Subject: Welding robots for the technical colleges, framework tender

Dear design office,

Our agency equips the welding shops of the state technical colleges. They train on robots and take in small steel jobs from local firms. We want to tender a six-axis MIG/MAG welding robot arm that stands on its own foot on the floor, 300 a year.

It should carry 6 kg at the tool flange and reach 1,434 mm from its turning axis to the wrist centre. Our tables are 800 mm high, and it must weld on them out to 1,200 mm from that axis with the tool flange pointing straight down. We need repeatability of ±0.1 mm, at least 150°/s on the three main axes, and 280° of turn at the foot. Much of the work is inside frames, where nothing may hang round the forearm and catch.

The floor plates are 450 mm square, with four M16 threads on a 320 mm square. With a full wire spool the robot must stay under 280 kg, the limit of the colleges' lifting gear. Shops are dusty, with spatter, at 5 to 40 °C.

Cabinet and welding source are tendered separately. The cabinet gives 220 V three-phase for servos, 24 V and 5 V. The source gives 350 A at 50% duty, through a 50-70 plug to EN 60974-12. The robot carries any S300 spool to EN ISO 544. Trainees must see how much wire is left and change the spool without tools. No axis may drop when power fails, and the main axes need hard stops.

The lowest compliant bid wins, and our ceiling is €15,000 with feeder and torch. We expect a maker with the usual machine builder's means: machining, sheet metal, welding and painting in house, and outside suppliers for castings, forgings, plastics, gears, heat treatment, electronics and cables.

Kind regards,
Equipment Procurement, Technical Colleges Agency

# The design

**What the table asks of the arm**

The reach is built from 155 mm of shoulder offset, a 610 mm lower arm, and a forearm 640 mm long that lies 195 mm above the elbow axis: 155 + 610 + √(640² + 195²) = 1,434 mm.

With the flange pointing down, the wire tip is about 458 mm below the wrist centre. Over an 800 mm table the wrist centre is therefore at 1,258 mm. A robot bolted straight to the floor has its shoulder at 440 mm and gets the wrist only 155 + √(1,279² − 818²) = 1,138 mm out. The torch's bend adds 46 mm at best, which is still short of 1,200. A 480 mm pedestal lifts the shoulder to 920 mm, and the same sum gives about 1,390 mm.

The worst static case is the arm stretched level. With estimated masses and distances from the shoulder axis (J2), the moment is (16 × 0.31 + 17 × 0.70 + 9.5 × 1.04 + 3 × 1.33 + 6 × 1.43 + 5.5 × 0.50) × 9.81 ≈ 413 N m. The terms are lower arm, elbow, forearm, wrist, payload, and feeder with bracket. About the elbow (J3) the same masses ask about 120 N m.

**Where spool and torch cable go**

A full spool weighs 15.7 kg. On the elbow it would add 15.7 × 9.81 × 0.61 = 94 N m to J2, so it rides on the turret. The feeder does sit on the elbow, which keeps the torch cable to about 850 mm.

A solid wrist with the cable outside is cheaper. But an 18 mm cable bent to ten times its diameter can stand 180 mm off the forearm, just where frames catch it. So the cable runs through the middle of J4, under an arch in the forearm, and out through the flange. Up to its end fitting, the tightest place is the 30 mm bore of a fixed acetal tube inside J4's hollow reducer. The wrist's 44 mm bore guides the cable from 56 mm past the wrist centre on. With J5 at 130°, a cable kept on both axes would bend to 56 / tan 65° = 26 mm; the play in bore and fork eases this by an amount still to be measured. The cable's maker must approve the measured radius, or J5's range must shrink. The cable ends on a swivel, so J6 does not wind it up.

**Three main axes, each with its motor on the joint**

A parallel linkage could keep the J3 drive down on the turret. It locks at both ends of a half turn, though, and J3 has 180° of travel. It also adds a rod and its bearings, so J3 is driven directly at the elbow.

J1, J2 and J3 use catalogue cycloidal reducers with angular contact bearings built in, so the castings need no bearing seats of their own there.

- J1: 1 kW and 105 to 1, 400 N m rated. The stretched arm has about 54 kg m² about this axis, so it reaches 171°/s in about 0.4 s at rated torque, leaving out turret and rotor.
- J2: 1.5 kW and 105 to 1. The motor could give 7.16 × 105 = 752 N m before losses, but the reducer is rated at 412 N m. That about equals the static need before the cables are counted, so there is no margin. The peak is 1,029 N m. The rating, though, stands for 6,000 hours at 15 rpm. With 40 N m allowed for the cables and J2 turning at 5 rpm on average, a reducer that always works at full stretch lasts 6,000 × 15/5 × (412/453)^(10/3) ≈ 13,000 hours, so this size stays.
- J3: 750 W and 121 to 1, 167 N m rated against about 120.

A ratio of 70 would keep the J2 motor at its rated 2,000 rpm, but at 80% efficiency it leaves 7.16 × 70 × 0.8 = 401 N m, which is too little. With 105 the motor runs at about 3,000 rpm at full speed, so full speed is for moves between welds.

**A wrist with a hole through it**

J4 has a 400 W motor beside the barrel, a 1.5 to 1 belt and a hollow 50 to 1 strain wave unit. The sealed unit takes about 0.85 N m of the 1.9 N m at its input just to turn. The rest would give little more than 50 N m before other losses, and we count on 33 N m. J5 has 100 W through 62.5 to 1, for 14 N m.

With the payload's centre 50 mm ahead of the flange, J5 needs 6 × 9.81 × 0.15 + 3 × 9.81 × 0.05 = 10.3 N m. J4 needs about the same when the wrist is bent square, and a little more for the forearm's own weight, which lies off its axis.

J6 must turn a flange with a 50 mm bore. Its motor sits in the forearm and drives a belt of 80 to 15, a bevel pair of 21 to 14 and a spur pair of 75 to 15: 40 to 1 in all. Both gear pairs are set to 0.02 mm of backlash, the bevels by shims and the spurs by an eccentric sleeve. That is 2.7 minutes of arc at the flange, or 0.04 mm at a wire tip 46 mm off the axis. Because the belt passes J5, the controller must correct J6 whenever J5 moves.

**Iron below the shoulder, aluminium above**

Base, motor mount and turret do not load J2, so they are ductile iron, which is stiff and cheap. Lower arm, elbow, forearm and wrist body are A356-T6, because each kilogram there costs J2 torque and counts toward the 280 kg.

The price ceiling and 300 a year decide the processes. Dies for links of this size would not pay back, and welded links would need jigs and stress relief. Sand castings with cores give closed sections, with draft and mostly 3 mm of stock on machined faces. The forearm covers and spool shells are vacuum formed over simple moulds rather than injection moulded. The pedestal is a 250 mm square tube between two 20 mm plates, and brackets are cut and bent sheet.

**Getting power round the joints**

Inside the base, two opposed rolling loops take up the turn of J1, one for motor and encoder lines and one for the welding lines. The lines for J3 to J6 go on in a conduit inside the lower arm. A loose coil round the J4 sleeve carries the wrist leads through ±180°.

The welding conductor is 70 mm². At 50% duty, 350 A heats like 350 × √0.5 = 247 A, or 3.5 A/mm². This cable is clipped outside the lower arm, where it is easy to inspect but exposed. The wire conduit hangs free from the spool to the feeder.

**Building it and looking after it**

The pedestal is welded and painted first. The J1 drive is built into its mount, joined to turret and base with the harnesses already clipped in, and bolted down. Lower arm, elbow and forearm follow. The wrist is built on a bench, set in the fork, and held by the J5 reducer on one side and a trunnion on the other. Slotted motor plates tension the belts.

J1, J2, J3 and J6 each have a grease nipple and a vent. The encoder battery has its own hatch. Pins and keys set each axis to zero.

**Check against the brief**

- Reach 1,434 mm: met. Table work at 1,200 mm: met, about 1,390 mm at the wrist.
- Payload 6 kg: to be tested, at full stretch too. The other axes have torque to spare, but J2, with the arm stretched level, is at its continuous rating before the cables are counted. Work in that pose stays within the peak torque but shortens the reducer's life, to about 13,000 hours if it never leaves it. The payload's centre may lie about 110 mm ahead of the flange before J5 reaches its rating.
- 150°/s: to be tested under load. The drives are laid out for 171, 171 and 185°/s, but their motors then run above rated speed.
- Turn of 280°: met, 330°.
- ±0.1 mm: to be tested; it depends on the stiffness of the castings as well as on the gears.
- Clear forearm: met. The outside cables and the wire conduit end at the feeder, behind the elbow.
- Floor plate: met, a 380 mm foot with 18 mm holes on the 320 mm square.
- Under 280 kg: met by estimate, 150 + 62 + 30 = 242 kg.
- Cabinet supply: met, 220 V servos with 24 V brakes and 5 V encoders.
- 350 A at 50% and the 50-70 plug: met for the 400 A socket and the 70 mm² cable at 247 A; heating of the torch and its own cable to be tested.
- S300 spool: met. Clear shells show the wire, and a star knob and a hand nut release the spool.
- Power failure: every axis motor has a spring brake; holding at full stretch is to be tested.
- Hard stops on the main axes: fitted, but too weak at full speed. J1 to J3 meet buffers 1.5° past their limits. On J1 the stretched arm brings ½ × 54 × 2.98² = 240 J, and the buffer gives 15 mm: 16 kN on average, or 52 N/mm² on its 22 × 14 mm face, far too much for cellular polyurethane. Buffers and lugs of all three axes must be resized before release. The wrist axes have no hard stops.
- Dust, spatter and 5 to 40 °C: to be tested. First, the open 6 mm gap between base and turret, which leads to the encoder board, needs a seal, and the sleeve round the outside cables must be of a spatter-proof kind.
- 300 a year: met by the choice of processes; no piece we make needs a casting die or an injection mould.
- €15,000: not costed; a priced parts list must come before the bid. Catalogue drives, sand castings and formed covers serve it.

design.py (build123d, millimetres) builds the pieces and their assembly, and ends with product, the parts list, where each made piece names the folder of its shop programs. Its other words: bodies: what moves as one, the first standing still; joins: how the copies of a body hold; joints: a tree, each at 0 in the pose drawn; stops: copies that meet at the end of a range; couples: gears, screws, belts and cables; cables: drawn only; order: each copy with the way it comes from, and how far; show: about six seconds of the product at work; stands: false if it is held, hung or bolted down; mounted: what a wall, door or bench holds; yearly: how many are made in a year; spec: the ratings, loads, sizes and flows of such a product; drives: what moves each axis; tools: tool points with their payload; harnesses: wires and cables with their ends, holds and runs, cut to length. Part 1 of 6:

FILE: design.py
"""Six-axis hollow-wrist arc welding robot, 6 kg and 1434 mm, with pedestal, spool, wire feeder and torch."""

import math
from bisect import bisect
from collections import namedtuple
from itertools import accumulate

from build123d import *


X, Y, Z = Vector(1, 0, 0), Vector(0, 1, 0), Vector(0, 0, 1)
ORIGIN = (0, 0, 0)
UP = (Align.CENTER, Align.CENTER, Align.MIN)

# Machined features. "axis" points out of the metal, toward the spindle.
Flat = namedtuple("Flat", "name axis at")  # a face right across the piece
Facing = namedtuple("Facing", "name axis path d height")  # a band d wide along a path on its floor
Seat = namedtuple("Seat", "name axis at d depth cored lead fit", defaults=(0, 0, False))  # a bore from its mouth; one with a lead-in is a fit too
Holes = namedtuple("Holes", "name axis points d depth kind", defaults=("drill",))  # drill, tap, tap through, ream or sink
BackFaces = namedtuple("BackFaces", "name axis at points d height")  # spot faces behind a wall, cut by a disc that goes in through the bore at "at"
Break = namedtuple("Break", "name axis edges")  # a chamfer along a run of lines and arcs; seen from the spindle, the metal lies on their right


def on(at, axis):
    """The plane at a point, square to an axis."""
    return Plane(origin=at, x_dir=Y if abs(axis.X) > 0.9 else X, z_dir=axis)


def ring(at, axis, count, circle, start=0):
    """The points of a bolt circle."""
    turns = [math.radians(start + 360 * k / count) for k in range(count)]
    return [on(at, axis).from_local_coords((circle / 2 * math.cos(a), circle / 2 * math.sin(a))) for a in turns]


def grid(at, axis, wide, high):
    """The four corners of a bolt rectangle."""
    return [on(at, axis).from_local_coords((u * wide / 2, v * high / 2)) for u, v in ((1, 1), (-1, 1), (-1, -1), (1, -1))]


def round_end(before, radius, after):
    """Two corners that lead an outline from one point round the origin to the next."""
    first = math.atan2(before[1], before[0]) + math.acos(radius / math.hypot(*before[:2])) - 2 * math.pi
    last = math.atan2(after[1], after[0]) - math.acos(radius / math.hypot(*after[:2]))
    quarter = (last - first) / 4
    return [before, *[(radius / math.cos(quarter) * math.cos(a), radius / math.cos(quarter) * math.sin(a), radius) for a in (first + quarter, last - quarter)], after]


def polar(radius, angle, z=0):
    return Vector(radius, 0, z).rotate(Axis.Z, angle)


def swung(corners, angle):
    """An outline (x, z) turned forward about y."""
    return [(*tuple(Vector(x, z).rotate(Axis.Z, -angle))[:2], *rest) for x, z, *rest in corners]


def belt_span(teeth, small, large):
    """The distance between the pulleys of an endless toothed belt."""
    free, step = BELT_PITCH * (teeth - (small + large) / 2), BELT_PITCH * (large - small) / math.pi
    return (free + math.sqrt(free**2 - 2 * step**2)) / 4


# Threads: ISO 261 coarse pitch, ISO 273 clearance, ISO 4762 head and key
PITCH = {3: 0.5, 4: 0.7, 5: 0.8, 6: 1, 8: 1.25, 10: 1, 14: 2, 16: 2, 32: 1.5}  # M10 is the fine thread of fittings, M32 a cable gland thread to EN 60423
CLEAR = {3: 3.4, 4: 4.5, 5: 5.5, 6: 6.6, 8: 9, 10: 11, 14: 15.5, 16: 18}
HEAD = {3: 5.5, 4: 7, 5: 8.5, 6: 10, 8: 13, 10: 16, 14: 21, 16: 24}
KEY = {3: 2.5, 4: 3, 5: 4, 6: 5, 8: 6, 10: 8, 14: 12, 16: 14}
DRAFT = 1.5
STOCK = 3  # machining allowance of the castings
EDGE_BREAK, BREAK_OFFSET = 0.8, 1.5  # the chamfer on edges of castings and plates that a hand meets, and how far outside the edge the cutter's point runs
PLAY = 0.04  # taken off each spigot
TIGHT, SEAL_GRIP, BARB = 0.008, 0.25, 0.5  # interference of a bearing seat and of a seal, and the barbs of a rubber bush
BOND = 0.02  # play of a bearing seat that takes retaining compound
SLIP = 0.2  # play of a fit in acetal
BEND_K = 0.38

# Axes
PEDESTAL_H = 480
SHOULDER_X, SHOULDER_Z = 155, 440
ARM_L = 610
ELBOW_OFFSET = 195
FOREARM_L = 640
FLANGE_X = 100
POSE = {"J1": -114, "J2": 30, "J3": 6.5, "J4": -26, "J5": 38, "J6": 0}  # from the arm upright and the forearm level
RANGE = {"J1": (-165, 165), "J2": (-75, 135), "J3": (-95, 85), "J4": (-180, 180), "J5": (-130, 130), "J6": (-360, 360)}

# Just beyond each end of their ranges, J1 to J3 press a buffer between two cast lugs; it gives 15 mm before its screw is reached
OVERRUN = 1.5
STOP = {joint: (low - OVERRUN, high + OVERRUN) for joint, (low, high) in RANGE.items()}
BUFFER_FACE, BUFFER_L, BUFFER_PLATE = (22, 14), 22, 3
# At zero a pin drops into a pair of reamed holes across J1 and J3, and a key into a pair of slots across each other axis
ZERO_PIN, MARK_W, MARK_DEPTH = 6, 4, 2.5


def buffer_threads(*seats):
    return [Holes("buffer thread", axis, [at], 4, 8.5, "tap") for at, axis in seats]


def zero_slot(axis, start, end, height=MARK_DEPTH + 1):
    return Facing("zero slot", axis, [start, end], MARK_W, height)


# Servo motors: frame, flange thickness, bolt circle, screw, pilot and its height, shaft and its length, key, lengths of stator, brake and encoder.
# Those under covers have a socket (width, height, depth) for a latching crimp housing; those in the open have sealed angled plugs.
MEGA_FIT, MICRO_FIT, DF11 = (18.8, 13.4, 11), (10.3, 7.3, 6), (10.4, 5.4, 4.5)
Servo = namedtuple("Servo", "frame flange circle screw pilot spigot shaft reach key stator brake encoder socket", defaults=(None,))
SERVO_1000 = Servo(130, 12, 145, 8, 110, 6, 22, 45, 6, 92, 28, 29, MEGA_FIT)
SERVO_1500 = Servo(130, 12, 145, 8, 110, 6, 22, 45, 6, 124, 34, 29)
SERVO_750 = Servo(80, 8, 90, 5, 70, 3, 19, 35, 6, 73, 32, 20)
SERVO_400 = Servo(60, 6.5, 70, 4, 50, 3, 14, 30, 5, 82, 34, 20)
SERVO_100 = Servo(40, 6, 46, 3, 30, 2.5, 8, 25, 0, 68, 32, 20, MICRO_FIT)
Plug = namedtuple("Plug", "d high reach")
J2_PLUG_SIZES = Plug(34, 40, 36), Plug(26, 40, 36)  # power and encoder
ELBOW_PLUG_SIZES = Plug(22, 24, 30), Plug(16, 28, 26)

# Cycloidal reducers, from the flange's seat toward the output: flange and its thickness, bolt circle, screw, spigot and its length,
# output and its height, depth of the planet gears, distance to the motor face, shank of the input gear and its seal
Cycloid = namedtuple("Cycloid", "flange thick circle screw spigot sunk output high back motor shank seal")
LARGE = Cycloid(190, 24, 175, 8, 160, 14, 135, 45, 30, 82, 40, 62)  # J1 and J2
SMALL = Cycloid(145, 20, 134, 6, 122, 12, 105, 39, 26, 66, 30, 47)  # J3
LARGE_OUTPUT = [(side * u, v) for side in (1, -1) for u, v in ((39, -28), (44, 0), (39, 28))]  # M14 in two rows
SMALL_OUTPUT = [(p.X, p.Y) for p in ring(ORIGIN, Z, 12, 72, 15)]  # M8
MAIN_RATIO, ELBOW_RATIO, WAVE_RATIO = 105, 121, 50
SEAL_W, SUN_D, O_RING_Z = 7, 14, -6
# Grease goes in at one end of a main reducer and out at the other; liquid gasket seals the carrier's face
CARRIER_MOUTH, GUN_ROOM = 16, 22

# Belts, HTD 3M: teeth of the belt, of the motor pulley and of the driven pulley
BELT_PITCH, BELT_W = 3, 9
J4_BELT, J5_BELT, J6_BELT = (140, 48, 72), (238, 24, 30), (210, 15, 80)
PULLEY_FACE, PULLEY_RIM, PULLEY_HUB = 10.3, 1.2, 7.5
PULLEY_W = PULLEY_FACE + 2 * PULLEY_RIM
J4_PULLEY_WEB = 10.7

# Cable fittings
WELD_CABLE_D, ARM_BUNDLE_D, WRIST_BUNDLE_D = 20, 20, 11
CLIP_T, CLIP_WALL, CLIP_SPACER, HOLDER_H, ELBOW_FITTING_R = 2, 1.2, 5, 30, 42

# Pedestal
COLUMN, COLUMN_WALL, COLUMN_R = 250, 6, 12
FOOT_PLATE, TOP_PLATE, PLATE_T = 380, 360, 20
FLOOR_BOLTS, PLATE_HOLE = 320, 80

# Base: z = 0 on the pedestal, connector box toward -x
BASE_BOLTS, BASE_FOOT, LUG_T = 300, 340, 20
DRUM_R, DRUM_H, DRUM_TAPER, DRUM_ROOM_R, BASE_FLOOR, BASE_RELIEF = 168, 162, 3.5, 158, 20, 2
BOX_X, BOX_W, BOX_H, BOX_R = -250, 240, 150, 9
J1_OUTPUT_Z = 30
J1_CLIP_R, J1_CLIP_TURNS = 122, (135, 225)  # the welding lines and the arm harness each lie in a rolling loop round the reducer
PILOT_DEPTH = 5
PANEL_T, PANEL_W, PANEL_H, PANEL_Z = 4, 228, 140, 76
PANEL_SCREWS = [(BOX_X, y, PANEL_Z + z) for y in (-106, 0, 106) for z in (-63, 63)]
ANCHOR_HOLES = Holes("anchor holes", -Z, grid(ORIGIN, -Z, BASE_BOLTS, BASE_BOLTS), CLEAR[16], LUG_T + 4)
J1_OUTPUT_SINKS = Holes("reducer counterbores", -Z, [(v, u, 0) for u, v in LARGE_OUTPUT], 24, 15, "sink")
BASE_CLIP_Z, TURRET_CLIP_Z = BASE_FLOOR + 3, 184
EARTH_AT, EARTH_RING_T, LOCK_WASHER_T = (BOX_X + 18, -22, 36), 0.8, 0.6
J1_STOP_R, J1_STOP_W, J1_STOP_Z = 181, 20, BOX_H + 8
J1_BUFFERS = [((-J1_STOP_R, side * J1_STOP_W / 2, J1_STOP_Z), Y * side) for side in (1, -1)]
J1_ZERO_R, J1_ZERO_TURN = 184, 150
J1_NIPPLE_AT, J1_GREASE_X = Vector(DRUM_R - STOCK, 0, (BASE_FLOOR + BASE_RELIEF) / 2), 58
HATCH_AT, HATCH_PLATE, HATCH_WINDOW, HATCH_PITCH = Vector(-200, 2 - BOX_W / 2, 82), (62, 98), (40, 82), (50, 84)
HATCH_SCREWS = grid(HATCH_AT, -Y, *HATCH_PITCH)
HATCH_CORNERS = grid(HATCH_AT + Y * 8, -Y, HATCH_WINDOW[0] - 20, HATCH_WINDOW[1] - 20)
BASE_DRAINS = Holes("drain holes", -Z, ring((0, 0, BASE_RELIEF), -Z, 4, 180, 45), 8, BASE_FLOOR)
BASE_DRILLING = [BASE_DRAINS, *buffer_threads(*J1_BUFFERS)]
BASE_CUTS = [
    *[Facing("foot pad", -Z, [(u * x, v * 140, 0) for x in (225, 105)], 80, STOCK + 1) for u in (1, -1) for v in (1, -1)],
    ANCHOR_HOLES,
    J1_OUTPUT_SINKS,
    Holes("reducer screw holes", -Z, J1_OUTPUT_SINKS.points, CLEAR[14], J1_OUTPUT_Z + 1),
    Holes("clip threads", -Z, [polar(J1_CLIP_R, turn) for turn in J1_CLIP_TURNS], 5, BASE_CLIP_Z, "tap through"),
    Facing("rim", Z, [(0, 0, DRUM_H)], 2 * DRUM_R, STOCK + 1),
    Facing("reducer boss", Z, [(0, 0, J1_OUTPUT_Z + PILOT_DEPTH)], 156, STOCK + 1),
    Seat("reducer pilot", Z, (0, 0, J1_OUTPUT_Z + PILOT_DEPTH), LARGE.output, PILOT_DEPTH, 0, 0.8),
    Facing("grease channel", Z, [(x, 0, J1_OUTPUT_Z - 3) for x in (0, J1_GREASE_X)], 10, 4),
    Holes("grease riser", Z, [(J1_GREASE_X, 0, J1_OUTPUT_Z)], 8, J1_OUTPUT_Z - J1_NIPPLE_AT.Z + 2),
    Holes("zero pin hole", Z, [polar(J1_ZERO_R, J1_ZERO_TURN, BOX_H)], ZERO_PIN, 8, "ream"),
    Flat("panel face", -X, (BOX_X, 0, 0)),
    Holes("panel threads", -X, PANEL_SCREWS, 5, 10, "tap"),
    Holes("earth seat", -X, [Vector(EARTH_AT) - X * STOCK], 14, STOCK, "sink"),
    Holes("earth thread", -X, [EARTH_AT], 5, 10, "tap"),
    Holes("nipple seat", X, [J1_NIPPLE_AT + X * STOCK], 14, STOCK, "sink"),
    Holes("grease way", X, [J1_NIPPLE_AT], 9, J1_NIPPLE_AT.X - J1_GREASE_X - 1),
    Holes("nipple thread", X, [J1_NIPPLE_AT], 10, 9, "tap"),
    Facing("hatch face", -Y, [HATCH_AT + Z * 110, HATCH_AT - Z * 28], 80, 6),
    Facing("hatch window", -Y, [*HATCH_CORNERS, HATCH_CORNERS[0], HATCH_CORNERS[2]], 20, 9),
    Holes("hatch threads", -Y, HATCH_SCREWS, 4, 6, "tap through"),
]

# Connector panel: x to the robot's right, y up, z outward
SOCKET_CUT, SOCKET_SCREWS, SOCKET_FLANGE, SOCKET_H = (65, 35), (83, 32), (93, 43), 28  # heavy-duty housing size 10B
HOOD = (73, 43, 57)
POWER_AT, SIGNAL_AT = (60, 26), (60, -26)
CODING_PINS = (28, 12), (28, -12)  # the power hood and the signal hood each fit their own socket only
FEEDER_SOCKET_AT, GAS_AT, STUD_AT = (-82, 36), (-36, 36), (-82, -28)
# Welding socket 50-70 for the 13 mm pin of EN 60974-12: two insulating shells clamp the panel round a keyed hole
WELD_PIN, WELD_CONTACT, WELD_NECK, WELD_KEY, WELD_SHELL, WELD_SHELL_L, WELD_TAIL = 13, 22, 30, 4, 40, 14, 28
WELD_PLUG, WELD_PLUG_TURN = Plug(34, 24, 56), -90
BAYONET_PLAY = 0.4  # the pin's lug bears on the groove's ramp and is clear of its other walls
BOARD_SIZE, BOARD_HOLES, BOARD_T = (50, 64), (42, 56), 1.6
BOARD_AT = (-16, -18)
BATTERY_EARS = 68
ROUND_SOCKET_PITCH, ROUND_PLUG_L, GLAND_L, GAS_REACH = 26, 76, 28, 18

# J1 motor mount: z = 0 on the reducer's flange
MOUNT_FLANGE, MOUNT_CIRCLE, MOUNT_PILOT = 226, 208, 176
MOUNT_T, MOUNT_SEAT, MOUNT_FLOOR, MOUNT_ROOM = 14, 78, 60, LARGE.spigot / 2 - STOCK
MOUNT_THREAD_L = 15  # the motor's threads end short of the grease room

# Turret: z = 0 on the pedestal, the arm toward +x
J1_SEAT_Z = J1_OUTPUT_Z + LARGE.high
TURRET_Z = J1_SEAT_Z + MOUNT_SEAT
DISC_R, DISC_Z, DISC_TOP, DECK_Z = 194, 168, 182, 199
LID_LOW, LID_HIGH, LID_STEP_X, LID_T = 282, 309, -66, 2
HOUSING_WALL = 6
REAR_X, REAR_Y, SIDE_Y = -222, 73, -165
HOUSING = [(REAR_X, REAR_Y, 12), (REAR_X, -REAR_Y, 12), (-128, -REAR_Y, 4), (-116, -108, 30), (-98, -120, 4), (-98, SIDE_Y - STOCK, 12),
           (94, SIDE_Y - STOCK, 12), (94, -30, 10), (80, -16, 10), (80, 138, 20), (-80, 138, 24), (-120, 100, 40), (-128, REAR_Y, 4)]
CHEEK_R, CHEEK_Y, J2_SEAT_Y = 103, -14, 6
J2_MOTOR_Y = J2_SEAT_Y + LARGE.motor
J2_FACE_D, J2_FACE_DEPTH = 172, 2.4  # the spot face under the motor
CHEEK = [(73, DISC_TOP), (172, DISC_TOP), (236, SHOULDER_Z - 50), (SHOULDER_X, SHOULDER_Z), (78, SHOULDER_Z - 50)]
COLUMN_RECESS, COLUMN_RECESS_DEPTH = [(-7, 70, 5), (7, 70, 5), (27, 160, 5), (-27, 160, 5)], 14  # across and up the front of the column
LID_SCREWS = [(-208, -40, LID_LOW), (-208, 58, LID_LOW), (-92, 108, LID_LOW), (-80, -62, LID_LOW), (4, 124, LID_HIGH), (80, -72, LID_HIGH), (81, -154, LID_HIGH)]
SIDE_PLATE = [(-96, 185, 3), (72, 185, 8), (138, 236, 8), (138, 288, 8), (92, LID_HIGH - 1, 8), (-40, LID_HIGH - 1, 3), (-64, LID_LOW - 1, 3), (-96, LID_LOW - 1, 3)]
SIDE_SCREWS = [(x, SIDE_Y, z) for x, z in ((-84, 193), (-84, 270), (56, 193), (7, 292), (44, 299))]
SIDE_CLIP_AT = (66, SIDE_Y, 292)
OUTLET_AT, OUTLET_PLATE, OUTLET_PITCH, OUTLET_Y = (-173, 238), (76, 76), (62, 62), -REAR_Y + 2
OUTLET_SCREWS = grid((OUTLET_AT[0], OUTLET_Y, OUTLET_AT[1]), -Y, *OUTLET_PITCH)
POST_PAD = (8, 136, 245)
POST_PITCH = (84, 40)
POST_SCREWS = grid(POST_PAD, Y, *POST_PITCH)
LOOP_WINDOW = [(-150, -56, 14), (-111, -56, 14), (-116, 0, 60), (-111, 56, 14), (-150, 56, 14), (-157, 0, 60)]
TURRET_CLIP_SEATS = [polar(J1_CLIP_R, turn, TURRET_CLIP_Z) for turn in J1_CLIP_TURNS]
CONDUIT_D, CONDUIT_EXIT = 27, (92, -118, 258)
CONDUIT_HOLE, J2_LEAD_EXIT, GROMMET_HOLE, GROMMET_BORE = 34, (44, 104), 16, 12
J2_THREADS = Holes("reducer threads", -Y, ring((SHOULDER_X, J2_SEAT_Y, SHOULDER_Z), -Y, 16, LARGE.circle), LARGE.screw, 19, "tap")


def motor_side(at, axis, servo, reducer):
    """Pilot, seal seat, threads and grease way on the face that carries a main motor."""
    deeper = lambda depth: Vector(at) - axis * depth
    ports = [Vector(at) - (Y if axis == Z else Z) * ((servo.frame + GUN_ROOM) / 2)]
    return [Seat("motor pilot", axis, at, servo.pilot, servo.spigot + 1, 0, 0.8),
            Seat("input gear bore", -axis, deeper(25), reducer.seal - 8, 31, fit=True),  # bored with the reducer's seat; the motor side is centred on it
            Seat("seal seat", axis, deeper(servo.spigot + 1), reducer.seal, SEAL_W + 3, reducer.seal - 8, 0.8),
            Holes("motor threads", axis, ring(at, axis, 4, servo.circle, 45), servo.screw, 2 * servo.screw + 1, "tap"),
            Holes("grease way", axis, ports, 5, 42),
            Holes("grease thread", axis, ports, 6, 9, "tap")]


MOUNT_HOLES = Holes("turret screw holes", Z, ring((0, 0, MOUNT_SEAT), Z, 12, MOUNT_CIRCLE, 15), CLEAR[8], MOUNT_T + 2)
MOUNT_THREADS, *MOUNT_VENT = motor_side((0, 0, LARGE.motor), Z, SERVO_1000, LARGE)[3:]
MOUNT_CUTS = [
    Holes("reducer threads", -Z, ring(ORIGIN, -Z, 16, LARGE.circle), LARGE.screw, 19, "tap"),
    MOUNT_HOLES,
    MOUNT_THREADS._replace(depth=MOUNT_THREAD_L),
    *MOUNT_VENT,
]
OUTLET_BOSS, OUTLET_T, OUTLET_H, OUTLET_R = (44, 56), 3, 14, 4
OUTLET_CUTS = [
    Flat("top", Z, (0, 0, OUTLET_H)),
    Flat("back", -Z, ORIGIN),
    Facing("flange", Z, [(u * (OUTLET_BOSS[0] / 2 + 16), v * (OUTLET_BOSS[1] / 2 + 16), OUTLET_T) for u, v in ((-1, -1.5), (-1, 1), (1, 1), (1, -1), (-1, -1))], 32, OUTLET_H - OUTLET_T),
    Holes("screw holes", Z, grid((0, 0, OUTLET_T), Z, *OUTLET_PITCH), CLEAR[4], OUTLET_T + 0.5),
    Holes("gland thread", Z, [(0, 0, OUTLET_H)], 32, OUTLET_H, "tap through"),
]
LID_THREADS = Holes("lid threads", Z, LID_SCREWS, 5, 11, "tap")
TURRET_PINS = Holes("zero and jig pin holes", -Z, [polar(J1_ZERO_R, turn, DISC_Z) for turn in (J1_ZERO_TURN, -90)], ZERO_PIN, 17, "ream")
TURRET_CUTS = [
    Facing("mount face", -Z, [(0, 0, TURRET_Z)], MOUNT_FLANGE + 4, STOCK + 1),
    Seat("mount pilot", -Z, (0, 0, TURRET_Z), MOUNT_PILOT, PILOT_DEPTH, 166, 0.8),
    Holes("mount threads", -Z, ring((0, 0, TURRET_Z), -Z, 12, MOUNT_CIRCLE, 15), 8, 19, "tap"),
    Holes("clip threads", -Z, TURRET_CLIP_SEATS, 5, 15, "tap through"),
    TURRET_PINS,
    Facing("cheek face", -Y, [(SHOULDER_X, CHEEK_Y, SHOULDER_Z)], 2 * CHEEK_R + 8, 22),
    Seat("flange recess", -Y, (SHOULDER_X, CHEEK_Y, SHOULDER_Z), LARGE.flange + 2, J2_SEAT_Y - CHEEK_Y, 146),
    Seat("reducer seat", -Y, (SHOULDER_X, J2_SEAT_Y, SHOULDER_Z), LARGE.spigot, LARGE.sunk + 1, 146, 1),
    J2_THREADS,
    zero_slot(-Y, *[(SHOULDER_X, CHEEK_Y + MARK_DEPTH, SHOULDER_Z + CHEEK_R + z) for z in (4, -10)]),
    Facing("side plate face", -Y, [(-140, SIDE_Y, 224.5), (100, SIDE_Y, 224.5), (100, SIDE_Y, 285), (-140, SIDE_Y, 285)], 80, 8),
    Holes("side plate threads", -Y, [*SIDE_SCREWS, SIDE_CLIP_AT], 5, 10, "tap"),
    Facing("outlet face", -Y, [(x, OUTLET_Y, z) for x, z in ((-216, 206), (-142, 206), (-142, 274), (-216, 274), (-216, 223), (-158, 223), (-158, 257), (-200, 257), (-200, 240), (-170, 240))], 20, 40),
    Holes("outlet threads", -Y, OUTLET_SCREWS, 4, 9, "tap through"),
    Seat("outlet hole", -Y, (OUTLET_AT[0], OUTLET_Y, OUTLET_AT[1]), 44, 12),
    Flat("gate", Y, (0, DISC_R - 3, 0)),
    Facing("motor face", Y, [(SHOULDER_X, J2_MOTOR_Y, SHOULDER_Z)], J2_FACE_D, 8),
    *motor_side((SHOULDER_X, J2_MOTOR_Y, SHOULDER_Z), Y, SERVO_1500, LARGE),
    Facing("spool post pad", Y, [(120, *POST_PAD[1:]), (-130, *POST_PAD[1:])], 80, 16),
    Holes("spool post threads", Y, POST_SCREWS, 8, 15, "tap through"),
    LID_THREADS,
]

# Lower arm: origin on J2, z along the arm. Rows: z, inner and outer face toward the robot's right, rear and front edge, fullness, parting
ARM_ROWS = [(4, 37, 136, -68, 66, (5, 6), 0), (70, 36, 143, -74, 62, (5, 7), 0), (150, 36, 148, -77, 45, (4.5, 8), 0), (300, 38, 149, -81, 24, (4, 8), 0),
            (450, 41, 145, -70, 26, (4, 8), 0), (530, 43, 138, -59, 37, (4.5, 7), 0), (606, 45, 130, -50, 49, (5, 6), 0)]
ARM_WALL = 9
ARM_SWELL = (14, 6, 1, 0, 0, 0, 0)  # by row: beside the lower mouth the front and rear walls thicken inward toward the hub
ARM_FACE_Y = -88
LOW_HUB_R, LOW_CUP_R, TOP_HUB_R, TOP_CUP_R = 78, 62, 58, 47
J2_OUTPUT_Y = J2_SEAT_Y - LARGE.high
J3_SEAT_Y = -6
J3_OUTPUT_Y = J3_SEAT_Y - SMALL.high
ARM_GRIP_Y = -58  # under the screw heads in both cups
SHOULDER_SCREWS, ELBOW_SCREWS = ([(u, ARM_GRIP_Y, z + v) for u, v in screws] for z, screws in ((0, LARGE_OUTPUT), (ARM_L, SMALL_OUTPUT)))
MOUTH_Y, LOW_BLEND, TOP_BLEND = ARM_FACE_Y - 1, 40, 50  # the lips of both mouths run into the hub rims on these radii
LOW_MOUTH = [(MOUTH_Y, -20), (MOUTH_Y, 25, LOW_BLEND), (-160, 84), (-160, -20)]
TOP_MOUTH = [(MOUTH_Y, ARM_L + 20), (-160, ARM_L + 20), (-160, ARM_L - 112), (MOUTH_Y, ARM_L - 32, TOP_BLEND)]
ARM_CLIPS = [(-60, -143, 135), (-64, -144, 297), (-52, -141, 465)]
HOLDER_SCREW, HOLDER_AT = (-37, -143, 300), (-37, -133, 300)  # the conduit is held inside the arm, halfway between J2 and J3
ARM_JACKS = Holes("jacking threads", Y, [(x, J2_OUTPUT_Y, z) for x in (-15, 15) for z in (0, ARM_L)], 8, 21, "tap through")
ARM_DRAINS = Holes("drain threads", -Y, [(0, ARM_GRIP_Y, z) for z in (0, ARM_L)], 6, J2_OUTPUT_Y - ARM_GRIP_Y, "tap through")
# The bars on the inner face that carry the buffers of J2 and J3: width, length, face, the inside of the wall behind them, and the buffers' y and z
StopBar = namedtuple("StopBar", "wide long face back y z")
J2_BAR, J3_BAR = StopBar(32, 30, -17, -52, -26.5, 116), StopBar(24, 20, -14, -57, -27, ARM_L - 87)
J2_BUFFERS, J3_BUFFERS = ([((side * bar.wide / 2, bar.y, bar.z), X * side) for side in (1, -1)] for bar in (J2_BAR, J3_BAR))
ARM_DRILLING = buffer_threads(*J2_BUFFERS, *J3_BUFFERS)
# The lugs of turret and elbow as the arm meets them: x and z from the joint
J2_MEETS, J3_MEETS, J2_LUG_Y, J3_LUG_Y = J2_BAR.wide / 2 + BUFFER_L, J3_BAR.wide / 2 + BUFFER_L, -33, -37
J2_LUG = [(J2_MEETS, 94, 2), (80, 68, 2), (62, 129, 6), (J2_MEETS, 129, 2)]
J2_GUSSET = [(-J2_MEETS, 90), (-J2_MEETS, 129, 2), (-66, 129, 10), (-125, 48), (-80, 50)]
J3_LUGS = [(-J3_MEETS, -62, 2), (-64, -38, 3), (-70, -62, 6), (-J3_MEETS, -98, 2)], [(J3_MEETS, -62, 2), (J3_MEETS, -96, 2), (60, -92, 6), (60, -44, 3)]
ARM_CUTS = [
    Facing("shoulder face", Y, [(0, J2_OUTPUT_Y + PILOT_DEPTH, 0)], 2 * LOW_HUB_R + 6, 8),
    Seat("shoulder pilot", Y, (0, J2_OUTPUT_Y + PILOT_DEPTH, 0), LARGE.output, PILOT_DEPTH, 0, 0.8),
    Holes("shoulder screw holes", Y, [(u, J2_OUTPUT_Y, v) for u, v in LARGE_OUTPUT], CLEAR[14], 26),
    Facing("elbow face", Y, [(0, J3_OUTPUT_Y + PILOT_DEPTH, ARM_L)], 2 * TOP_HUB_R + 6, 8),
    Seat("elbow pilot", Y, (0, J3_OUTPUT_Y + PILOT_DEPTH, ARM_L), SMALL.output, PILOT_DEPTH, 0, 0.8),
    Holes("elbow screw holes", Y, [(u, J3_OUTPUT_Y, ARM_L + v) for u, v in SMALL_OUTPUT], CLEAR[8], 20),
    ARM_JACKS,
    zero_slot(Y, *[(0, J2_BAR.face - MARK_DEPTH, J2_BAR.z + side * (J2_BAR.long / 2 + 3)) for side in (1, -1)]),
    Holes("zero pin hole", Y, [(0, J3_BAR.face, J3_BAR.z)], ZERO_PIN, 7, "ream"),
    Holes("drain spot faces", -Y, [Vector(p) - Y * 10 for p in ARM_DRAINS.points], 12, 10, "sink"),
    ARM_DRAINS,
    Holes("shoulder spot faces", -Y, [(u, ARM_GRIP_Y - 6, v) for u, v in LARGE_OUTPUT], 24, 6, "sink"),
    Holes("elbow spot faces", -Y, [(u, ARM_GRIP_Y - 6, ARM_L + v) for u, v in SMALL_OUTPUT], 15, 6, "sink"),
    Holes("clip spot faces", -Y, [(x, y - 7, z) for x, y, z in (*ARM_CLIPS, HOLDER_SCREW)], 12, 7, "sink"),
    Holes("holder screw hole", -Y, [HOLDER_SCREW], CLEAR[5], 11),
    Holes("clip threads", -Y, ARM_CLIPS, 5, 12, "tap"),
]

# Elbow housing: origin on J3, x along the forearm. Rows of the neck: z, rear and front edge, right and left face, fullness, parting
ELBOW_HUB_R = 76
J3_MOTOR_Y = J3_SEAT_Y + SMALL.motor
BARREL_R, BARREL_ROOM_R, BARREL_REAR, BARREL_FRONT = 84, 76, 56, 213
NECK_ROWS = [(-28, -40, 62, -4, 54, (5, 4), 0), (30, -44, 108, -5, 56, (5, 4), 0), (62, -6, 138, -24, 57, (5, 4), 0), (92, 36, 166, -52, 59, 5, 0),
             (125, 59, 194, -62, 62, 5, 0), (170, 61, 204, -64, 64, 5, 0)]
NECK_ROOM = [(38, 68, 4), (70, 32, 6), (96, 34, 8), (176, 122, 12), (176, 150, 8), (116, 150, 8), (116, 112, 6), (74, 112, 10)]
J3_RECESS_R, J3_RECESS_WALL = ELBOW_HUB_R + 1, 8  # the recess round the reducer's flange, and the wall between it and the room in the neck
J4_SEAT_X = 96
J4_MOTOR_Y = belt_span(*J4_BELT)
EAR_R, EAR_X = 56, 66
INLET_AT, INLET_PAD = (112, -68, 102), (-26, 26, -39, 39, 14)
INLET_TURN = 203  # the conduit leaves downward and to the rear
INLET_DEPTH = 40  # the bore runs right through the slanted wall of the neck
INLET_SCREWS = ring(INLET_AT, -Y, 2, 60, INLET_TURN + 90)
BARREL_PAD_X, BARREL_PAD_Z = 102, ELBOW_OFFSET + BARREL_R + 9
WAVE_32 = dict(flange=147, thick=11, circle=132, body=115, depth=32.5, high=25, bore=36, shaft=44, output=97, screws=72, end=54, end_screws=45, tail=39.5)
COVER_CIRCLE, J4_PLATE_PITCH = 158, (32, 76)
COVER_SCREWS = [*ring((BARREL_REAR, 0, ELBOW_OFFSET), -X, 4, COVER_CIRCLE, 45), *[(BARREL_REAR, J4_MOTOR_Y + 40, ELBOW_OFFSET + z) for z in (-27, 27)]]
J4_PLATE_SCREWS = grid((BARREL_REAR, J4_MOTOR_Y, ELBOW_OFFSET), -X, *J4_PLATE_PITCH)
J4_THREADS = Holes("reducer threads", -X, ring((J4_SEAT_X, 0, ELBOW_OFFSET), -X, 12, WAVE_32["circle"]), 5, 14, "tap through")
J3_THREADS = Holes("reducer threads", -Y, ring((0, J3_SEAT_Y, 0), -Y, 16, SMALL.circle), SMALL.screw, 13, "tap")
J4_CLIP_TURN = 75
J4_CLIP_AT = ring((J4_SEAT_X + 14, 0, ELBOW_OFFSET), X, 1, 134, J4_CLIP_TURN)[0]
ELBOW_LEAD_EXIT = (130, 62, 100)
J4_MARK_Y, J4_MARK_Z, J4_MARK_L = -88, -14, 18
ELBOW_CUTS = [
    Facing("reducer face", -Y, [(0, J3_SEAT_Y, 0)], 2 * J3_RECESS_R, 34),
    Seat("reducer seat", -Y, (0, J3_SEAT_Y, 0), SMALL.spigot, SMALL.sunk + 1, 110, 1),
    J3_THREADS,
    zero_slot(-Y, *[(BARREL_FRONT + x, J4_MARK_Y + MARK_DEPTH, ELBOW_OFFSET + J4_MARK_Z) for x in (6, 6 - J4_MARK_L)]),
    Facing("inlet face", -Y, [INLET_AT], 80, 18),
    Seat("inlet hole", -Y, INLET_AT, CONDUIT_HOLE, INLET_DEPTH),
    Holes("inlet threads", -Y, INLET_SCREWS, 5, 10, "tap"),
    Facing("motor face", Y, [(0, J3_MOTOR_Y, 0)], 2 * ELBOW_HUB_R + 2, STOCK + 1),
    *motor_side((0, J3_MOTOR_Y, 0), Y, SERVO_750, SMALL),
    Holes("lead hole", Y, [ELBOW_LEAD_EXIT], 25, 20),
    Holes("zero pin hole", Y, [(0, 26, J3_BAR.z - ARM_L)], ZERO_PIN, 34, "ream"),
    Facing("motor plate face", Y, [(EAR_X + 10, BARREL_R + 1, ELBOW_OFFSET + z) for z in (-75, 75)], 20, 95),
    Facing("cover face", -X, [(BARREL_REAR, 0, ELBOW_OFFSET)], 2 * BARREL_R + 4, 10),
    Facing("ear face", -X, [(BARREL_REAR, y, ELBOW_OFFSET + z) for y, z in ((30, 130), (30, 44), (150, 34), (150, -34), (30, -44))], 80, 10),
    Seat("flange recess", -X, (BARREL_REAR, 0, ELBOW_OFFSET), WAVE_32["flange"] + 1, J4_SEAT_X - BARREL_REAR, 106),
    Seat("reducer seat", -X, (J4_SEAT_X, 0, ELBOW_OFFSET), WAVE_32["body"], 16, 106, 0.8),
    J4_THREADS,
    Holes("clip thread", -X, [(J4_SEAT_X, *tuple(J4_CLIP_AT)[1:])], 5, 14, "tap through"),
    Seat("pulley hole", -X, (BARREL_REAR, J4_MOTOR_Y, ELBOW_OFFSET), 58, 18),
    Holes("cover threads", -X, COVER_SCREWS, 5, 13, "tap"),
    Holes("motor plate threads", -X, J4_PLATE_SCREWS, 5, 10, "tap through"),
    Flat("front rim", X, (BARREL_FRONT, 0, 0)),
]
ELBOW_COVER_X, ELBOW_COVER_WALL = 22, 6
GUARD_D, GUARD_BORE, GUARD_FLANGE, GUARD_CIRCLE, GUARD_L = 34, 30, 56, 46, 110
GUARD_SCREWS = ring((ELBOW_COVER_X, 0, ELBOW_OFFSET), -X, 3, GUARD_CIRCLE, 90)
FEEDER_CLIP_AT = Vector(36, -BARREL_R - 1, ELBOW_OFFSET - 26)
FEEDER_CLIP_THREAD = Holes("clip thread", -Y, [FEEDER_CLIP_AT], 5, 15, "tap through")
ELBOW_COVER_CUTS = [
    Flat("rim", X, (BARREL_REAR, 0, 0)),
    Flat("back", -X, (ELBOW_COVER_X, 0, 0)),
    Seat("guard tube bore", -X, (ELBOW_COVER_X, 0, ELBOW_OFFSET), GUARD_D + 0.2, ELBOW_COVER_WALL + 1, 0, 0.5),
    Holes("screw holes", -X, [(ELBOW_COVER_X, *tuple(p)[1:]) for p in COVER_SCREWS], CLEAR[5], BARREL_REAR - ELBOW_COVER_X + 1),
    Facing("clip seat", -X, [(BARREL_REAR + 3, FEEDER_CLIP_AT.Y - 8, FEEDER_CLIP_AT.Z + z) for z in (-22, 22)], 16, 40),
    Holes("guard tube threads", -X, GUARD_SCREWS, 4, ELBOW_COVER_WALL, "tap through"),
]

# J4 sleeve: z = 0 on the reducer's output
SLEEVE_L, SLEEVE_D, SLEEVE_WAIST, SLEEVE_BORE, SLEEVE_FLANGE, SLEEVE_CIRCLE = 109, 96, 58, 46, 14, 68
SLEEVE_CLIP_R, SLEEVE_CLIP_TURN = 43, 15  # the wrist cable lies in a coil round the sleeve, which opens and closes with J4
ROOT_DOWEL, ROOT_DOWEL_CIRCLE, ROOT_DOWEL_TURN = (6, 16), 84, 105
SLEEVE_DOWEL = Holes("dowel hole", Z, ring((0, 0, SLEEVE_L), Z, 1, ROOT_DOWEL_CIRCLE, ROOT_DOWEL_TURN), ROOT_DOWEL[0], 9, "ream")
SLEEVE_CUTS = [
    SLEEVE_DOWEL,
    Holes("clip thread", Z, [polar(SLEEVE_CLIP_R, SLEEVE_CLIP_TURN, SLEEVE_L)], 5, SLEEVE_FLANGE, "tap through"),
    Holes("forearm threads", Z, ring((0, 0, SLEEVE_L), Z, 6, SLEEVE_CIRCLE), 6, SLEEVE_FLANGE, "tap through"),
    Holes("driver holes", Z, ring((0, 0, SLEEVE_L), Z, 6, WAVE_32["screws"], 30), 10, SLEEVE_FLANGE + 1),
    Holes("reducer screw holes", -Z, ring(ORIGIN, -Z, 6, WAVE_32["screws"], 30), CLEAR[5], SLEEVE_FLANGE + 1),
]

# Forearm: origin at the wrist centre, x forward, the arch toward +z
ROOT_X = BARREL_FRONT + 2 - FOREARM_L
ROOT_R, ROOT_T = 81, 16
FORK_R, FORK_Y, FORK_INNER_Y, FORK_SEAT_Y = 56, 92, 70, 78
FOREARM_SIDE = [(ROOT_X + 3, -2, 5), (-320, 9, 150), *round_end((-232, 9, 120), FORK_R, (-72, 61, 150)), (-245, 101, 80), (-360, 96, 80), (ROOT_X + 3, 73, 6)]
BELLY_ROWS = [(ROOT_X + 8, -79, 79, -79, 60, (2, 2), 0), (-385, -81, 81, -62, 60, (3, 2.3), 5), (-340, -84, 84, -45, 60, (4, 3), 14), (-280, -87, 87, -31, 60, (5, 4.5), 18),
              (-205, -88, 88, -23, 56, (5, 6), 18), (-120, -88, 88, -30, 40, (5, 6), 6), (-50, -88, 88, -40, 30, (5, 6), -6)]
BRIDGE_END, CHANNEL_TOP = -150, 36
CHANNEL = [(ROOT_X + ROOT_T + 2, 46, 4), (ROOT_X + ROOT_T + 2, -46, 4), (-320, -60, 200), (-215, -FORK_INNER_Y, 200), (100, -FORK_INNER_Y, 4),
           (100, FORK_INNER_Y, 4), (-215, FORK_INNER_Y, 200), (-320, 60, 200)]
CHANNEL_RELIEF = [(-404, -24, 8), (-225, -12, 8), (-225, CHANNEL_TOP, 8), (-404, CHANNEL_TOP, 8)]  # cores out the side walls from within
MOTOR_ROOM = [(ROOT_X + ROOT_T, 41, 5), (-160, 41, 5), (-164, 78, 3), (-246, 96, 40), (-358, 91, 40), (ROOT_X + ROOT_T, 73, 5)]
WRIST_MOTOR_Z = 64
J5_MOTOR_X = -math.sqrt(belt_span(*J5_BELT) ** 2 - WRIST_MOTOR_Z**2)
J6_MOTOR_X = -math.sqrt(belt_span(*J6_BELT) ** 2 - WRIST_MOTOR_Z**2)
WRIST_PLATE, WRIST_PLATE_T, WRIST_PLATE_SCREWS = (-27, 27, -40, 22), 4, [(-13, -32), (13, -32)]
COVER_WALL, COVER_POST, COVER_GAP = 2, 20, 0.3
COVER_DEPTH = COVER_POST + COVER_WALL
COVER_POSTS = [(-408, 14), (-408, 62), (-271, 83), (-180, 11), (-78, -20)]
COVER_PANEL, COVER_PANEL_DEPTH = [(-398, 58, 4), (-284, 68, 4), (-284, 87, 4), (-358, 84, 30), (-398, 69, 4)], 2  # sunk between the two upper screws
MOTOR_WINDOWS = [(J5_MOTOR_X, 24), (J6_MOTOR_X, 24), (-368, 18)]
WAVE_17 = dict(flange=79, thick=7, circle=71, body=62, depth=20, high=21, output=57, screws=50, pilot=20)
SUPPORT = (50, 65, 7)  # thin section bearing of the right cheek; the trunnion floats in it, and the J5 reducer alone locates the wrist
ROOT_HOLES = Holes("root screw holes", -X, ring((ROOT_X + 4, 0, 0), -X, 6, SLEEVE_CIRCLE), CLEAR[6], ROOT_T - 3)
WRIST_LEAD_HOLE = (ROOT_X, 0, 60)
J5_THREADS = Holes("reducer threads", Y, ring((0, FORK_SEAT_Y, 0), Y, 8, WAVE_17["circle"], 22.5), 3, 10, "tap")
FOREARM_CUTS = [
    *[cut for side, x in ((1, J5_MOTOR_X), (-1, J6_MOTOR_X)) for cut in (
        Flat("cover face", Y * side, (0, side * FORK_Y, 0)),
        Facing("bearing face", Y * side, [(0, side * FORK_SEAT_Y, 0)], 84, 6),
        Facing("motor plate face", Y * side, [(x + u, side * FORK_SEAT_Y, z) for u, z in ((-22, 42), (22, 42), (22, 29), (-22, 29), (-22, 81), (22, 81), (22, 42))], 16, 15),
        Holes("motor plate threads", Y * side, [(x + u, side * FORK_SEAT_Y, WRIST_MOTOR_Z + v) for u, v in WRIST_PLATE_SCREWS], 4, 11, "tap through"),
        Holes("cover post threads", Y * side, [(u, side * FORK_Y, v) for u, v in COVER_POSTS], 4, 10, "tap"))],
    Seat("reducer seat", Y, (0, FORK_SEAT_Y, 0), WAVE_17["body"], 19, 52, 0.5),
    J5_THREADS,
    Seat("bearing shoulder", -Y, (0, -FORK_SEAT_Y, 0), SUPPORT[1] - 4, 12, 52),
    Seat("bearing seat", -Y, (0, -FORK_SEAT_Y, 0), SUPPORT[1] - 3 * TIGHT, SUPPORT[2], SUPPORT[1] - 4, 0.5),
    zero_slot(-Y, *[(ROOT_X + x, J4_MARK_Y + MARK_DEPTH, J4_MARK_Z) for x in (-6, J4_MARK_L - 9)]),
    zero_slot(-Y, *[(FORK_R + x, 0.5 - FORK_INNER_Y, 0) for x in (6, 0)], FORK_Y - FORK_INNER_Y + 1),
    Flat("root face", -X, (ROOT_X, 0, 0)),
    Seat("root pilot", -X, (ROOT_X, 0, 0), SLEEVE_D, 4, 0, 0.5),
    Seat("torch cable bore", -X, (ROOT_X + 4, 0, 0), 50, ROOT_T - 1),
    ROOT_HOLES,
    BackFaces("root screw seats", -X, (ROOT_X + ROOT_T, 0, 0), ring((ROOT_X + ROOT_T, 0, 0), -X, 6, 41), 40, 3),
    Holes("dowel hole", -X, ring((ROOT_X + 4, 0, 0), X, 1, ROOT_DOWEL_CIRCLE, ROOT_DOWEL_TURN), ROOT_DOWEL[0], 8, "ream"),
    Holes("lead hole", -X, [WRIST_LEAD_HOLE], 16, ROOT_T + 2),
]

# Wrist body and J6 gearing: origin at the wrist centre, x toward the flange.
# Grease goes in at the ring and passes the spur gears and the lay shaft's open bearings to the vent of the bevel gears;
# lip seals close the flange, the ring gear's bore and the cross shaft, and an O-ring the liner's foot
RING_R, RING_REAR, RING_FRONT, RETAINER_CIRCLE = 54, 58, 88, 97
WRIST_BORE, CAP_X, BEVEL_ROOM, LAY_BOSS_R = 50, -22, 35, 20.5
LINER_X, LINER_SEAT, LINER_D, LINER_BORE = 56, 55, 49, 44  # the liner carries the inner seal's track and holds the torch swivel against turning
LINER_CORD, LINER_GROOVE, LINER_EDGE = 1.5, (LINER_SEAT - 2.3, 2, 4), 0.3  # the O-ring, its groove (diameter, from and to), and the broken edges
GEAR_SEAL, WEAR_SLEEVE = (50, 58, 4), (49.4, 50, 6)
LINER_GRIP, LINER_END_PLAY = 0.2, 0.5  # the wear sleeve's interference on the acetal, and the liner's room to grow toward the swivel's collar
GEAR_FLOOR_X, LINER_FLANGE, LINER_FLANGE_T, LINER_PIN_CIRCLE, SWIVEL_PIN_CIRCLE = 62, 70, 2, 63, 36
WRIST_RIGHT_Y, WRIST_LEFT_Y = -66, FORK_SEAT_Y - WAVE_17["high"]
LEG_R, LEG_T = 34, 24
LEG_Y = WRIST_LEFT_Y - LEG_T
# Both gear pairs are lapped and then set to 0.02 of backlash, 2.7 minutes of arc at the flange: the spur pair by the eccentric sleeve, the bevel pair by two shims
SPUR_TEETH, SPUR_SHIFT, MODULE, BACKLASH = (15, 75), 0.3, 1, 0.01
BEVEL_TEETH, BEVEL_MODULE, BEVEL_FACE, BEVEL_BORE, BEVEL_HUB = (14, 21), 1.5, 6, 8, 16
LAY_Y = -MODULE * sum(SPUR_TEETH) / 2
REAR_BEARING, FRONT_BEARING, LAY_BEARINGS = (8, 22, 7), (10, 22, 6), (22, 52)  # their sizes and their places along the lay shaft
ECCENTRIC_D, ECCENTRICITY, ECCENTRIC_FLAT, SHIM_T = 28, 1, 12, 0.5  # two set screws on its flat turn the sleeve and lock it
ECCENTRIC_END = LAY_BEARINGS[1] + FRONT_BEARING[2]
ECCENTRIC_L = ECCENTRIC_END - LAY_BEARINGS[0]
CROSS_ROLLER, RING_PROUD, RETAINER_GAP = (70, 86, 8), 2.5, 0.3  # the outer ring stands out of its seat and centres the retainer, which bears on nothing else
RING_FACE = RING_FRONT - RING_PROUD
CROSS_BEARING, CROSS_SEAL, CROSS_SEATS = (10, 26, 8), (12, 22, 5), (69, 84)
CROSS_END = CROSS_SEATS[1] + CROSS_BEARING[2]
TRUNNION_Y, TRUNNION_FOOT, TRUNNION_PILOT, TRUNNION_PITCH = WRIST_RIGHT_Y - SHIM_T, 45, 29, (12, 35)
TRUNNION_L = CROSS_END + TRUNNION_Y
TRUNNION_COLLAR, TRUNNION_FLOAT = 53, 1  # the collar stands this far clear of the support bearing's inner ring and keeps the bearing in its seat
# Of the reducer's sixteen threads, the six that a straight driver reaches through the right cheek are used.
J5_OUTPUT_HOLES = Holes("reducer screw holes", Y, [p for p in ring((0, WRIST_LEFT_Y, 0), Y, 16, WAVE_17["screws"]) if abs(p.Z) > LAY_BOSS_R], CLEAR[4], LEG_T + 1)
RETAINER_THREADS = Holes("retainer threads", X, ring((RING_FACE, 0, 0), X, 8, RETAINER_CIRCLE, 22.5), 3, 8, "tap")
TRUNNION_THREADS = Holes("trunnion threads", -Y, grid((0, WRIST_RIGHT_Y, 0), -Y, *TRUNNION_PITCH), 4, 8, "tap")
LINER_PINS = Holes("liner pin holes", X, ring((GEAR_FLOOR_X, 0, 0), X, 2, LINER_PIN_CIRCLE, 90), 3, 4, "ream")
J6_NIPPLE = Holes("nipple thread", Y, [(72, RING_R - 2, 0)], 6, 12, "tap through")
J6_VENT = Holes("vent thread", Z, [(29, LAY_Y, LAY_BOSS_R)], 6, 6, "tap through")
ECCENTRIC_THREADS = Holes("setting threads", Z, [(40, LAY_Y + y, LAY_BOSS_R) for y in (-4, 4)], 4, 7, "tap through")
WRIST_DRILLING = [J6_NIPPLE, J6_VENT, ECCENTRIC_THREADS]
WRIST_CUTS = [
    Flat("ring face", X, (RING_FACE, 0, 0)),
    Seat("gear room", X, (RING_FACE, 0, 0), 81, RING_FACE - GEAR_FLOOR_X, 48),
    Seat("bearing seat", X, (RING_FACE, 0, 0), CROSS_ROLLER[1], CROSS_ROLLER[2] - RING_PROUD, 81, 0.5),
    Seat("rear bore", X, (GEAR_FLOOR_X, 0, 0), LINER_SEAT, 9, 48, 0.8),
    LINER_PINS,
    RETAINER_THREADS,
    Facing("cap face", -X, [(CAP_X, LAY_Y, 0)], 50, 6),
    Facing("screw seat", -X, [(30, LEG_Y - 8, z) for z in (-44, 44)], 16, 68),
    Seat("bevel room", -X, (CAP_X, LAY_Y, 0), BEVEL_ROOM, LAY_BEARINGS[0] - CAP_X, 0, 0.5),
    Seat("lay shaft seat", -X, (LAY_BEARINGS[0], LAY_Y, ECCENTRICITY), ECCENTRIC_D, ECCENTRIC_L + SHIM_T, 0, 0.5),
    Seat("pinion room", -X, (ECCENTRIC_END, LAY_Y, 0), 19, 20),
    Flat("trunnion face", -Y, (0, WRIST_RIGHT_Y, 0)),
    Seat("trunnion pilot", -Y, (0, WRIST_RIGHT_Y, 0), TRUNNION_PILOT, 14, 0, 0.5),
    TRUNNION_THREADS,
    zero_slot(-Y, *[(FORK_R + x, LAY_Y - LAY_BOSS_R + MARK_DEPTH, 0) for x in (14, 0)]),
    Flat("reducer face", Y, (0, WRIST_LEFT_Y, 0)),
    Seat("reducer pilot", Y, (0, WRIST_LEFT_Y, 0), WAVE_17["pilot"], 4, 0, 0.5),
    J5_OUTPUT_HOLES,
    Facing("nipple seat", Y, J6_NIPPLE.points, 20, 4),
]
GEAR_W, GEAR_SEAT, GEAR_BORE = 15, 5.8, 52  # face width, bearing seat and bore of the ring gear
BELT_Y = 100
RETAINER_T, FLANGE_D, FLANGE_CIRCLE = 9, 75, 61
FLANGE_SEAL = (75, 85, 5)
GEAR_L = GEAR_W + GEAR_SEAT
FLANGE_T = FLANGE_X - RING_FRONT
GEAR_CUTS = [Holes("flange threads", Z, ring((0, 0, GEAR_L), Z, 6, FLANGE_CIRCLE), 4, 9, "tap")]
FLANGE_CUTS = [
    Holes("counterbores", Z, ring((0, 0, FLANGE_T), Z, 6, FLANGE_CIRCLE), 7.5, 4.5, "sink"),
    Holes("gear screw holes", Z, ring((0, 0, FLANGE_T), Z, 6, FLANGE_CIRCLE), CLEAR[4], FLANGE_T + 2.5),
    Holes("tool threads", Z, ring((0, 0, FLANGE_T), Z, 6, FLANGE_CIRCLE, 30), 4, 9, "tap"),
    Holes("dowel hole", Z, ring((0, 0, FLANGE_T), Z, 1, FLANGE_CIRCLE, 17), 4, 5, "ream"),
]

RETAINER_CUTS = [
    Holes("counterbores", Z, ring((0, 0, RETAINER_T), Z, 8, RETAINER_CIRCLE, 22.5), 6, 3.5, "sink"),
    Holes("screw holes", Z, ring((0, 0, RETAINER_T), Z, 8, RETAINER_CIRCLE, 22.5), CLEAR[3], RETAINER_T + RING_PROUD),
    zero_slot(Z, *[(0, RING_R + y, RETAINER_T - MARK_DEPTH) for y in (3, -7)]),
]
TRUNNION_CUTS = [
    Holes("counterbores", Z, grid((0, 0, TRUNNION_L), Z, *TRUNNION_PITCH), 7.5, TRUNNION_L - 13, "sink"),
    Holes("screw holes", Z, grid((0, 0, TRUNNION_L), Z, *TRUNNION_PITCH), CLEAR[4], TRUNNION_L + 0.5),
]
ECCENTRIC_CUTS = [
    Seat("shaft way", Z, (0, -ECCENTRICITY, ECCENTRIC_L), 19, ECCENTRIC_L + 1),
    Seat("front bearing seat", Z, (0, -ECCENTRICITY, ECCENTRIC_L), FRONT_BEARING[1] + BOND, FRONT_BEARING[2], 19, 0.3),
    Seat("rear bearing seat", -Z, (0, -ECCENTRICITY, 0), REAR_BEARING[1] + BOND, REAR_BEARING[2], 19, 0.3),
    Facing("flat", -Z, [(x, ECCENTRIC_FLAT + 8, 23) for x in (-18, 18)], 16, 24),
]
CROSS_SHAFT = [(BEVEL_BORE - PLAY / 2, 56, CROSS_SEATS[0]), (CROSS_BEARING[0] + TIGHT, CROSS_SEATS[0], CROSS_SEATS[0] + CROSS_BEARING[2]),  # diameter, from and to
               (CROSS_SEAL[0], CROSS_SEATS[0] + CROSS_BEARING[2], CROSS_SEATS[1]), (CROSS_BEARING[0] + TIGHT, CROSS_SEATS[1], CROSS_END), (CROSS_BEARING[0] - PLAY / 2, CROSS_END, BELT_Y + 6)]
BEVEL_PIN, PINION_PIN_AT, WHEEL_PIN_AT = 3, 65, 17  # slotted spring pins ISO 8752
PULLEY_KEY, PULLEY_KEY_L, PULLEY_KEY_AT = 3, 10, Vector(CROSS_BEARING[0] / 2 - 1.8, 0, BELT_Y - 1)  # DIN 6885 A
CROSS_SHAFT_HOLES = [Holes("pin hole", X, [(4.2, 0, PINION_PIN_AT)], BEVEL_PIN, 8.4), Holes("end thread", Z, [(0, 0, CROSS_SHAFT[-1][2])], 4, 10, "tap")]
KEY_SEAT = Facing("key seat", X, [PULLEY_KEY_AT + Z * (side * (PULLEY_KEY_L - PULLEY_KEY) / 2) for side in (-1, 1)], PULLEY_KEY, 2)
PINION_X, PINION_W = 64, 12
PINION_SHAFT = [(BEVEL_BORE - PLAY / 2, 8, LAY_BEARINGS[0]), (REAR_BEARING[0] + TIGHT, LAY_BEARINGS[0], LAY_BEARINGS[0] + REAR_BEARING[2]),
                (9.8, LAY_BEARINGS[0] + REAR_BEARING[2], LAY_BEARINGS[1] - 1), (FRONT_BEARING[0] + TIGHT, LAY_BEARINGS[1] - 1, ECCENTRIC_END), (12, ECCENTRIC_END, PINION_X)]
PINION_SHAFT_HOLES = [Holes("pin hole", X, [(4.2, 0, WHEEL_PIN_AT)], BEVEL_PIN, 8.4)]

# Torch
ADAPTER_D, ADAPTER_L, TORCH_CIRCLE = 92, 38, 70
TORCH_DOWEL = Holes("torch dowel hole", Z, ring((0, 0, ADAPTER_L), Z, 1, TORCH_CIRCLE, 60), 4, 5, "ream")
ADAPTER_CUTS = [
    Holes("counterbores", Z, ring((0, 0, ADAPTER_L), Z, 6, FLANGE_CIRCLE, 30), 7.5, ADAPTER_L - 9, "sink"),
    Holes("screw holes", Z, ring((0, 0, 9), Z, 6, FLANGE_CIRCLE, 30), CLEAR[4], 9.5),
    Holes("torch threads", Z, ring((0, 0, ADAPTER_L), Z, 3, TORCH_CIRCLE), 5, 12, "tap"),
    TORCH_DOWEL,
    Holes("dowel hole", -Z, ring(ORIGIN, Z, 1, FLANGE_CIRCLE, 17), 4, 6, "ream"),
    zero_slot(-Z, *[(0, ADAPTER_D / 2 + y, 5) for y in (3, -0.5)], 8),
]
SENSOR_D, SENSOR_L = 84, 54
NECK_D, NECK_STRAIGHT, NECK_BEND, NECK_R = 18, 70, 22, 150
BOOT_L, CLAMP_L, TORCH_NUT_L, SENSOR_FLATS = 14, 40, 26, 12
WAY_R = 2  # the way of wire and gas through the torch
NOZZLE_D, NOZZLE_L, STICK_OUT, SWIVEL_D, SWIVEL_L = 24, 78, 15, 28, 20
SWIVEL_COLLAR_Z = -6
LINER_L, LINER_FOOT = FLANGE_X + ADAPTER_L + SWIVEL_COLLAR_Z - LINER_END_PLAY - LINER_X, GEAR_FLOOR_X - LINER_X
LINER_CUTS = [
    Holes("pin holes", -Z, ring((0, 0, LINER_FOOT), Z, 2, LINER_PIN_CIRCLE, 90), 3 + SLIP, LINER_FLANGE_T + 1),
    Holes("swivel pin holes", Z, ring((0, 0, LINER_L), Z, 2, SWIVEL_PIN_CIRCLE), 4 + SLIP, 7.5),
]

# Wire feeder: origin on the wire's line at the elbow cover, x toward the torch
FEEDER_TILT = 5
FEEDER_AT, FEED_MOTOR_AT, FEEDER_R, FEEDER_FACE_Y = (-196, -17), (-186, -4), 68, -76
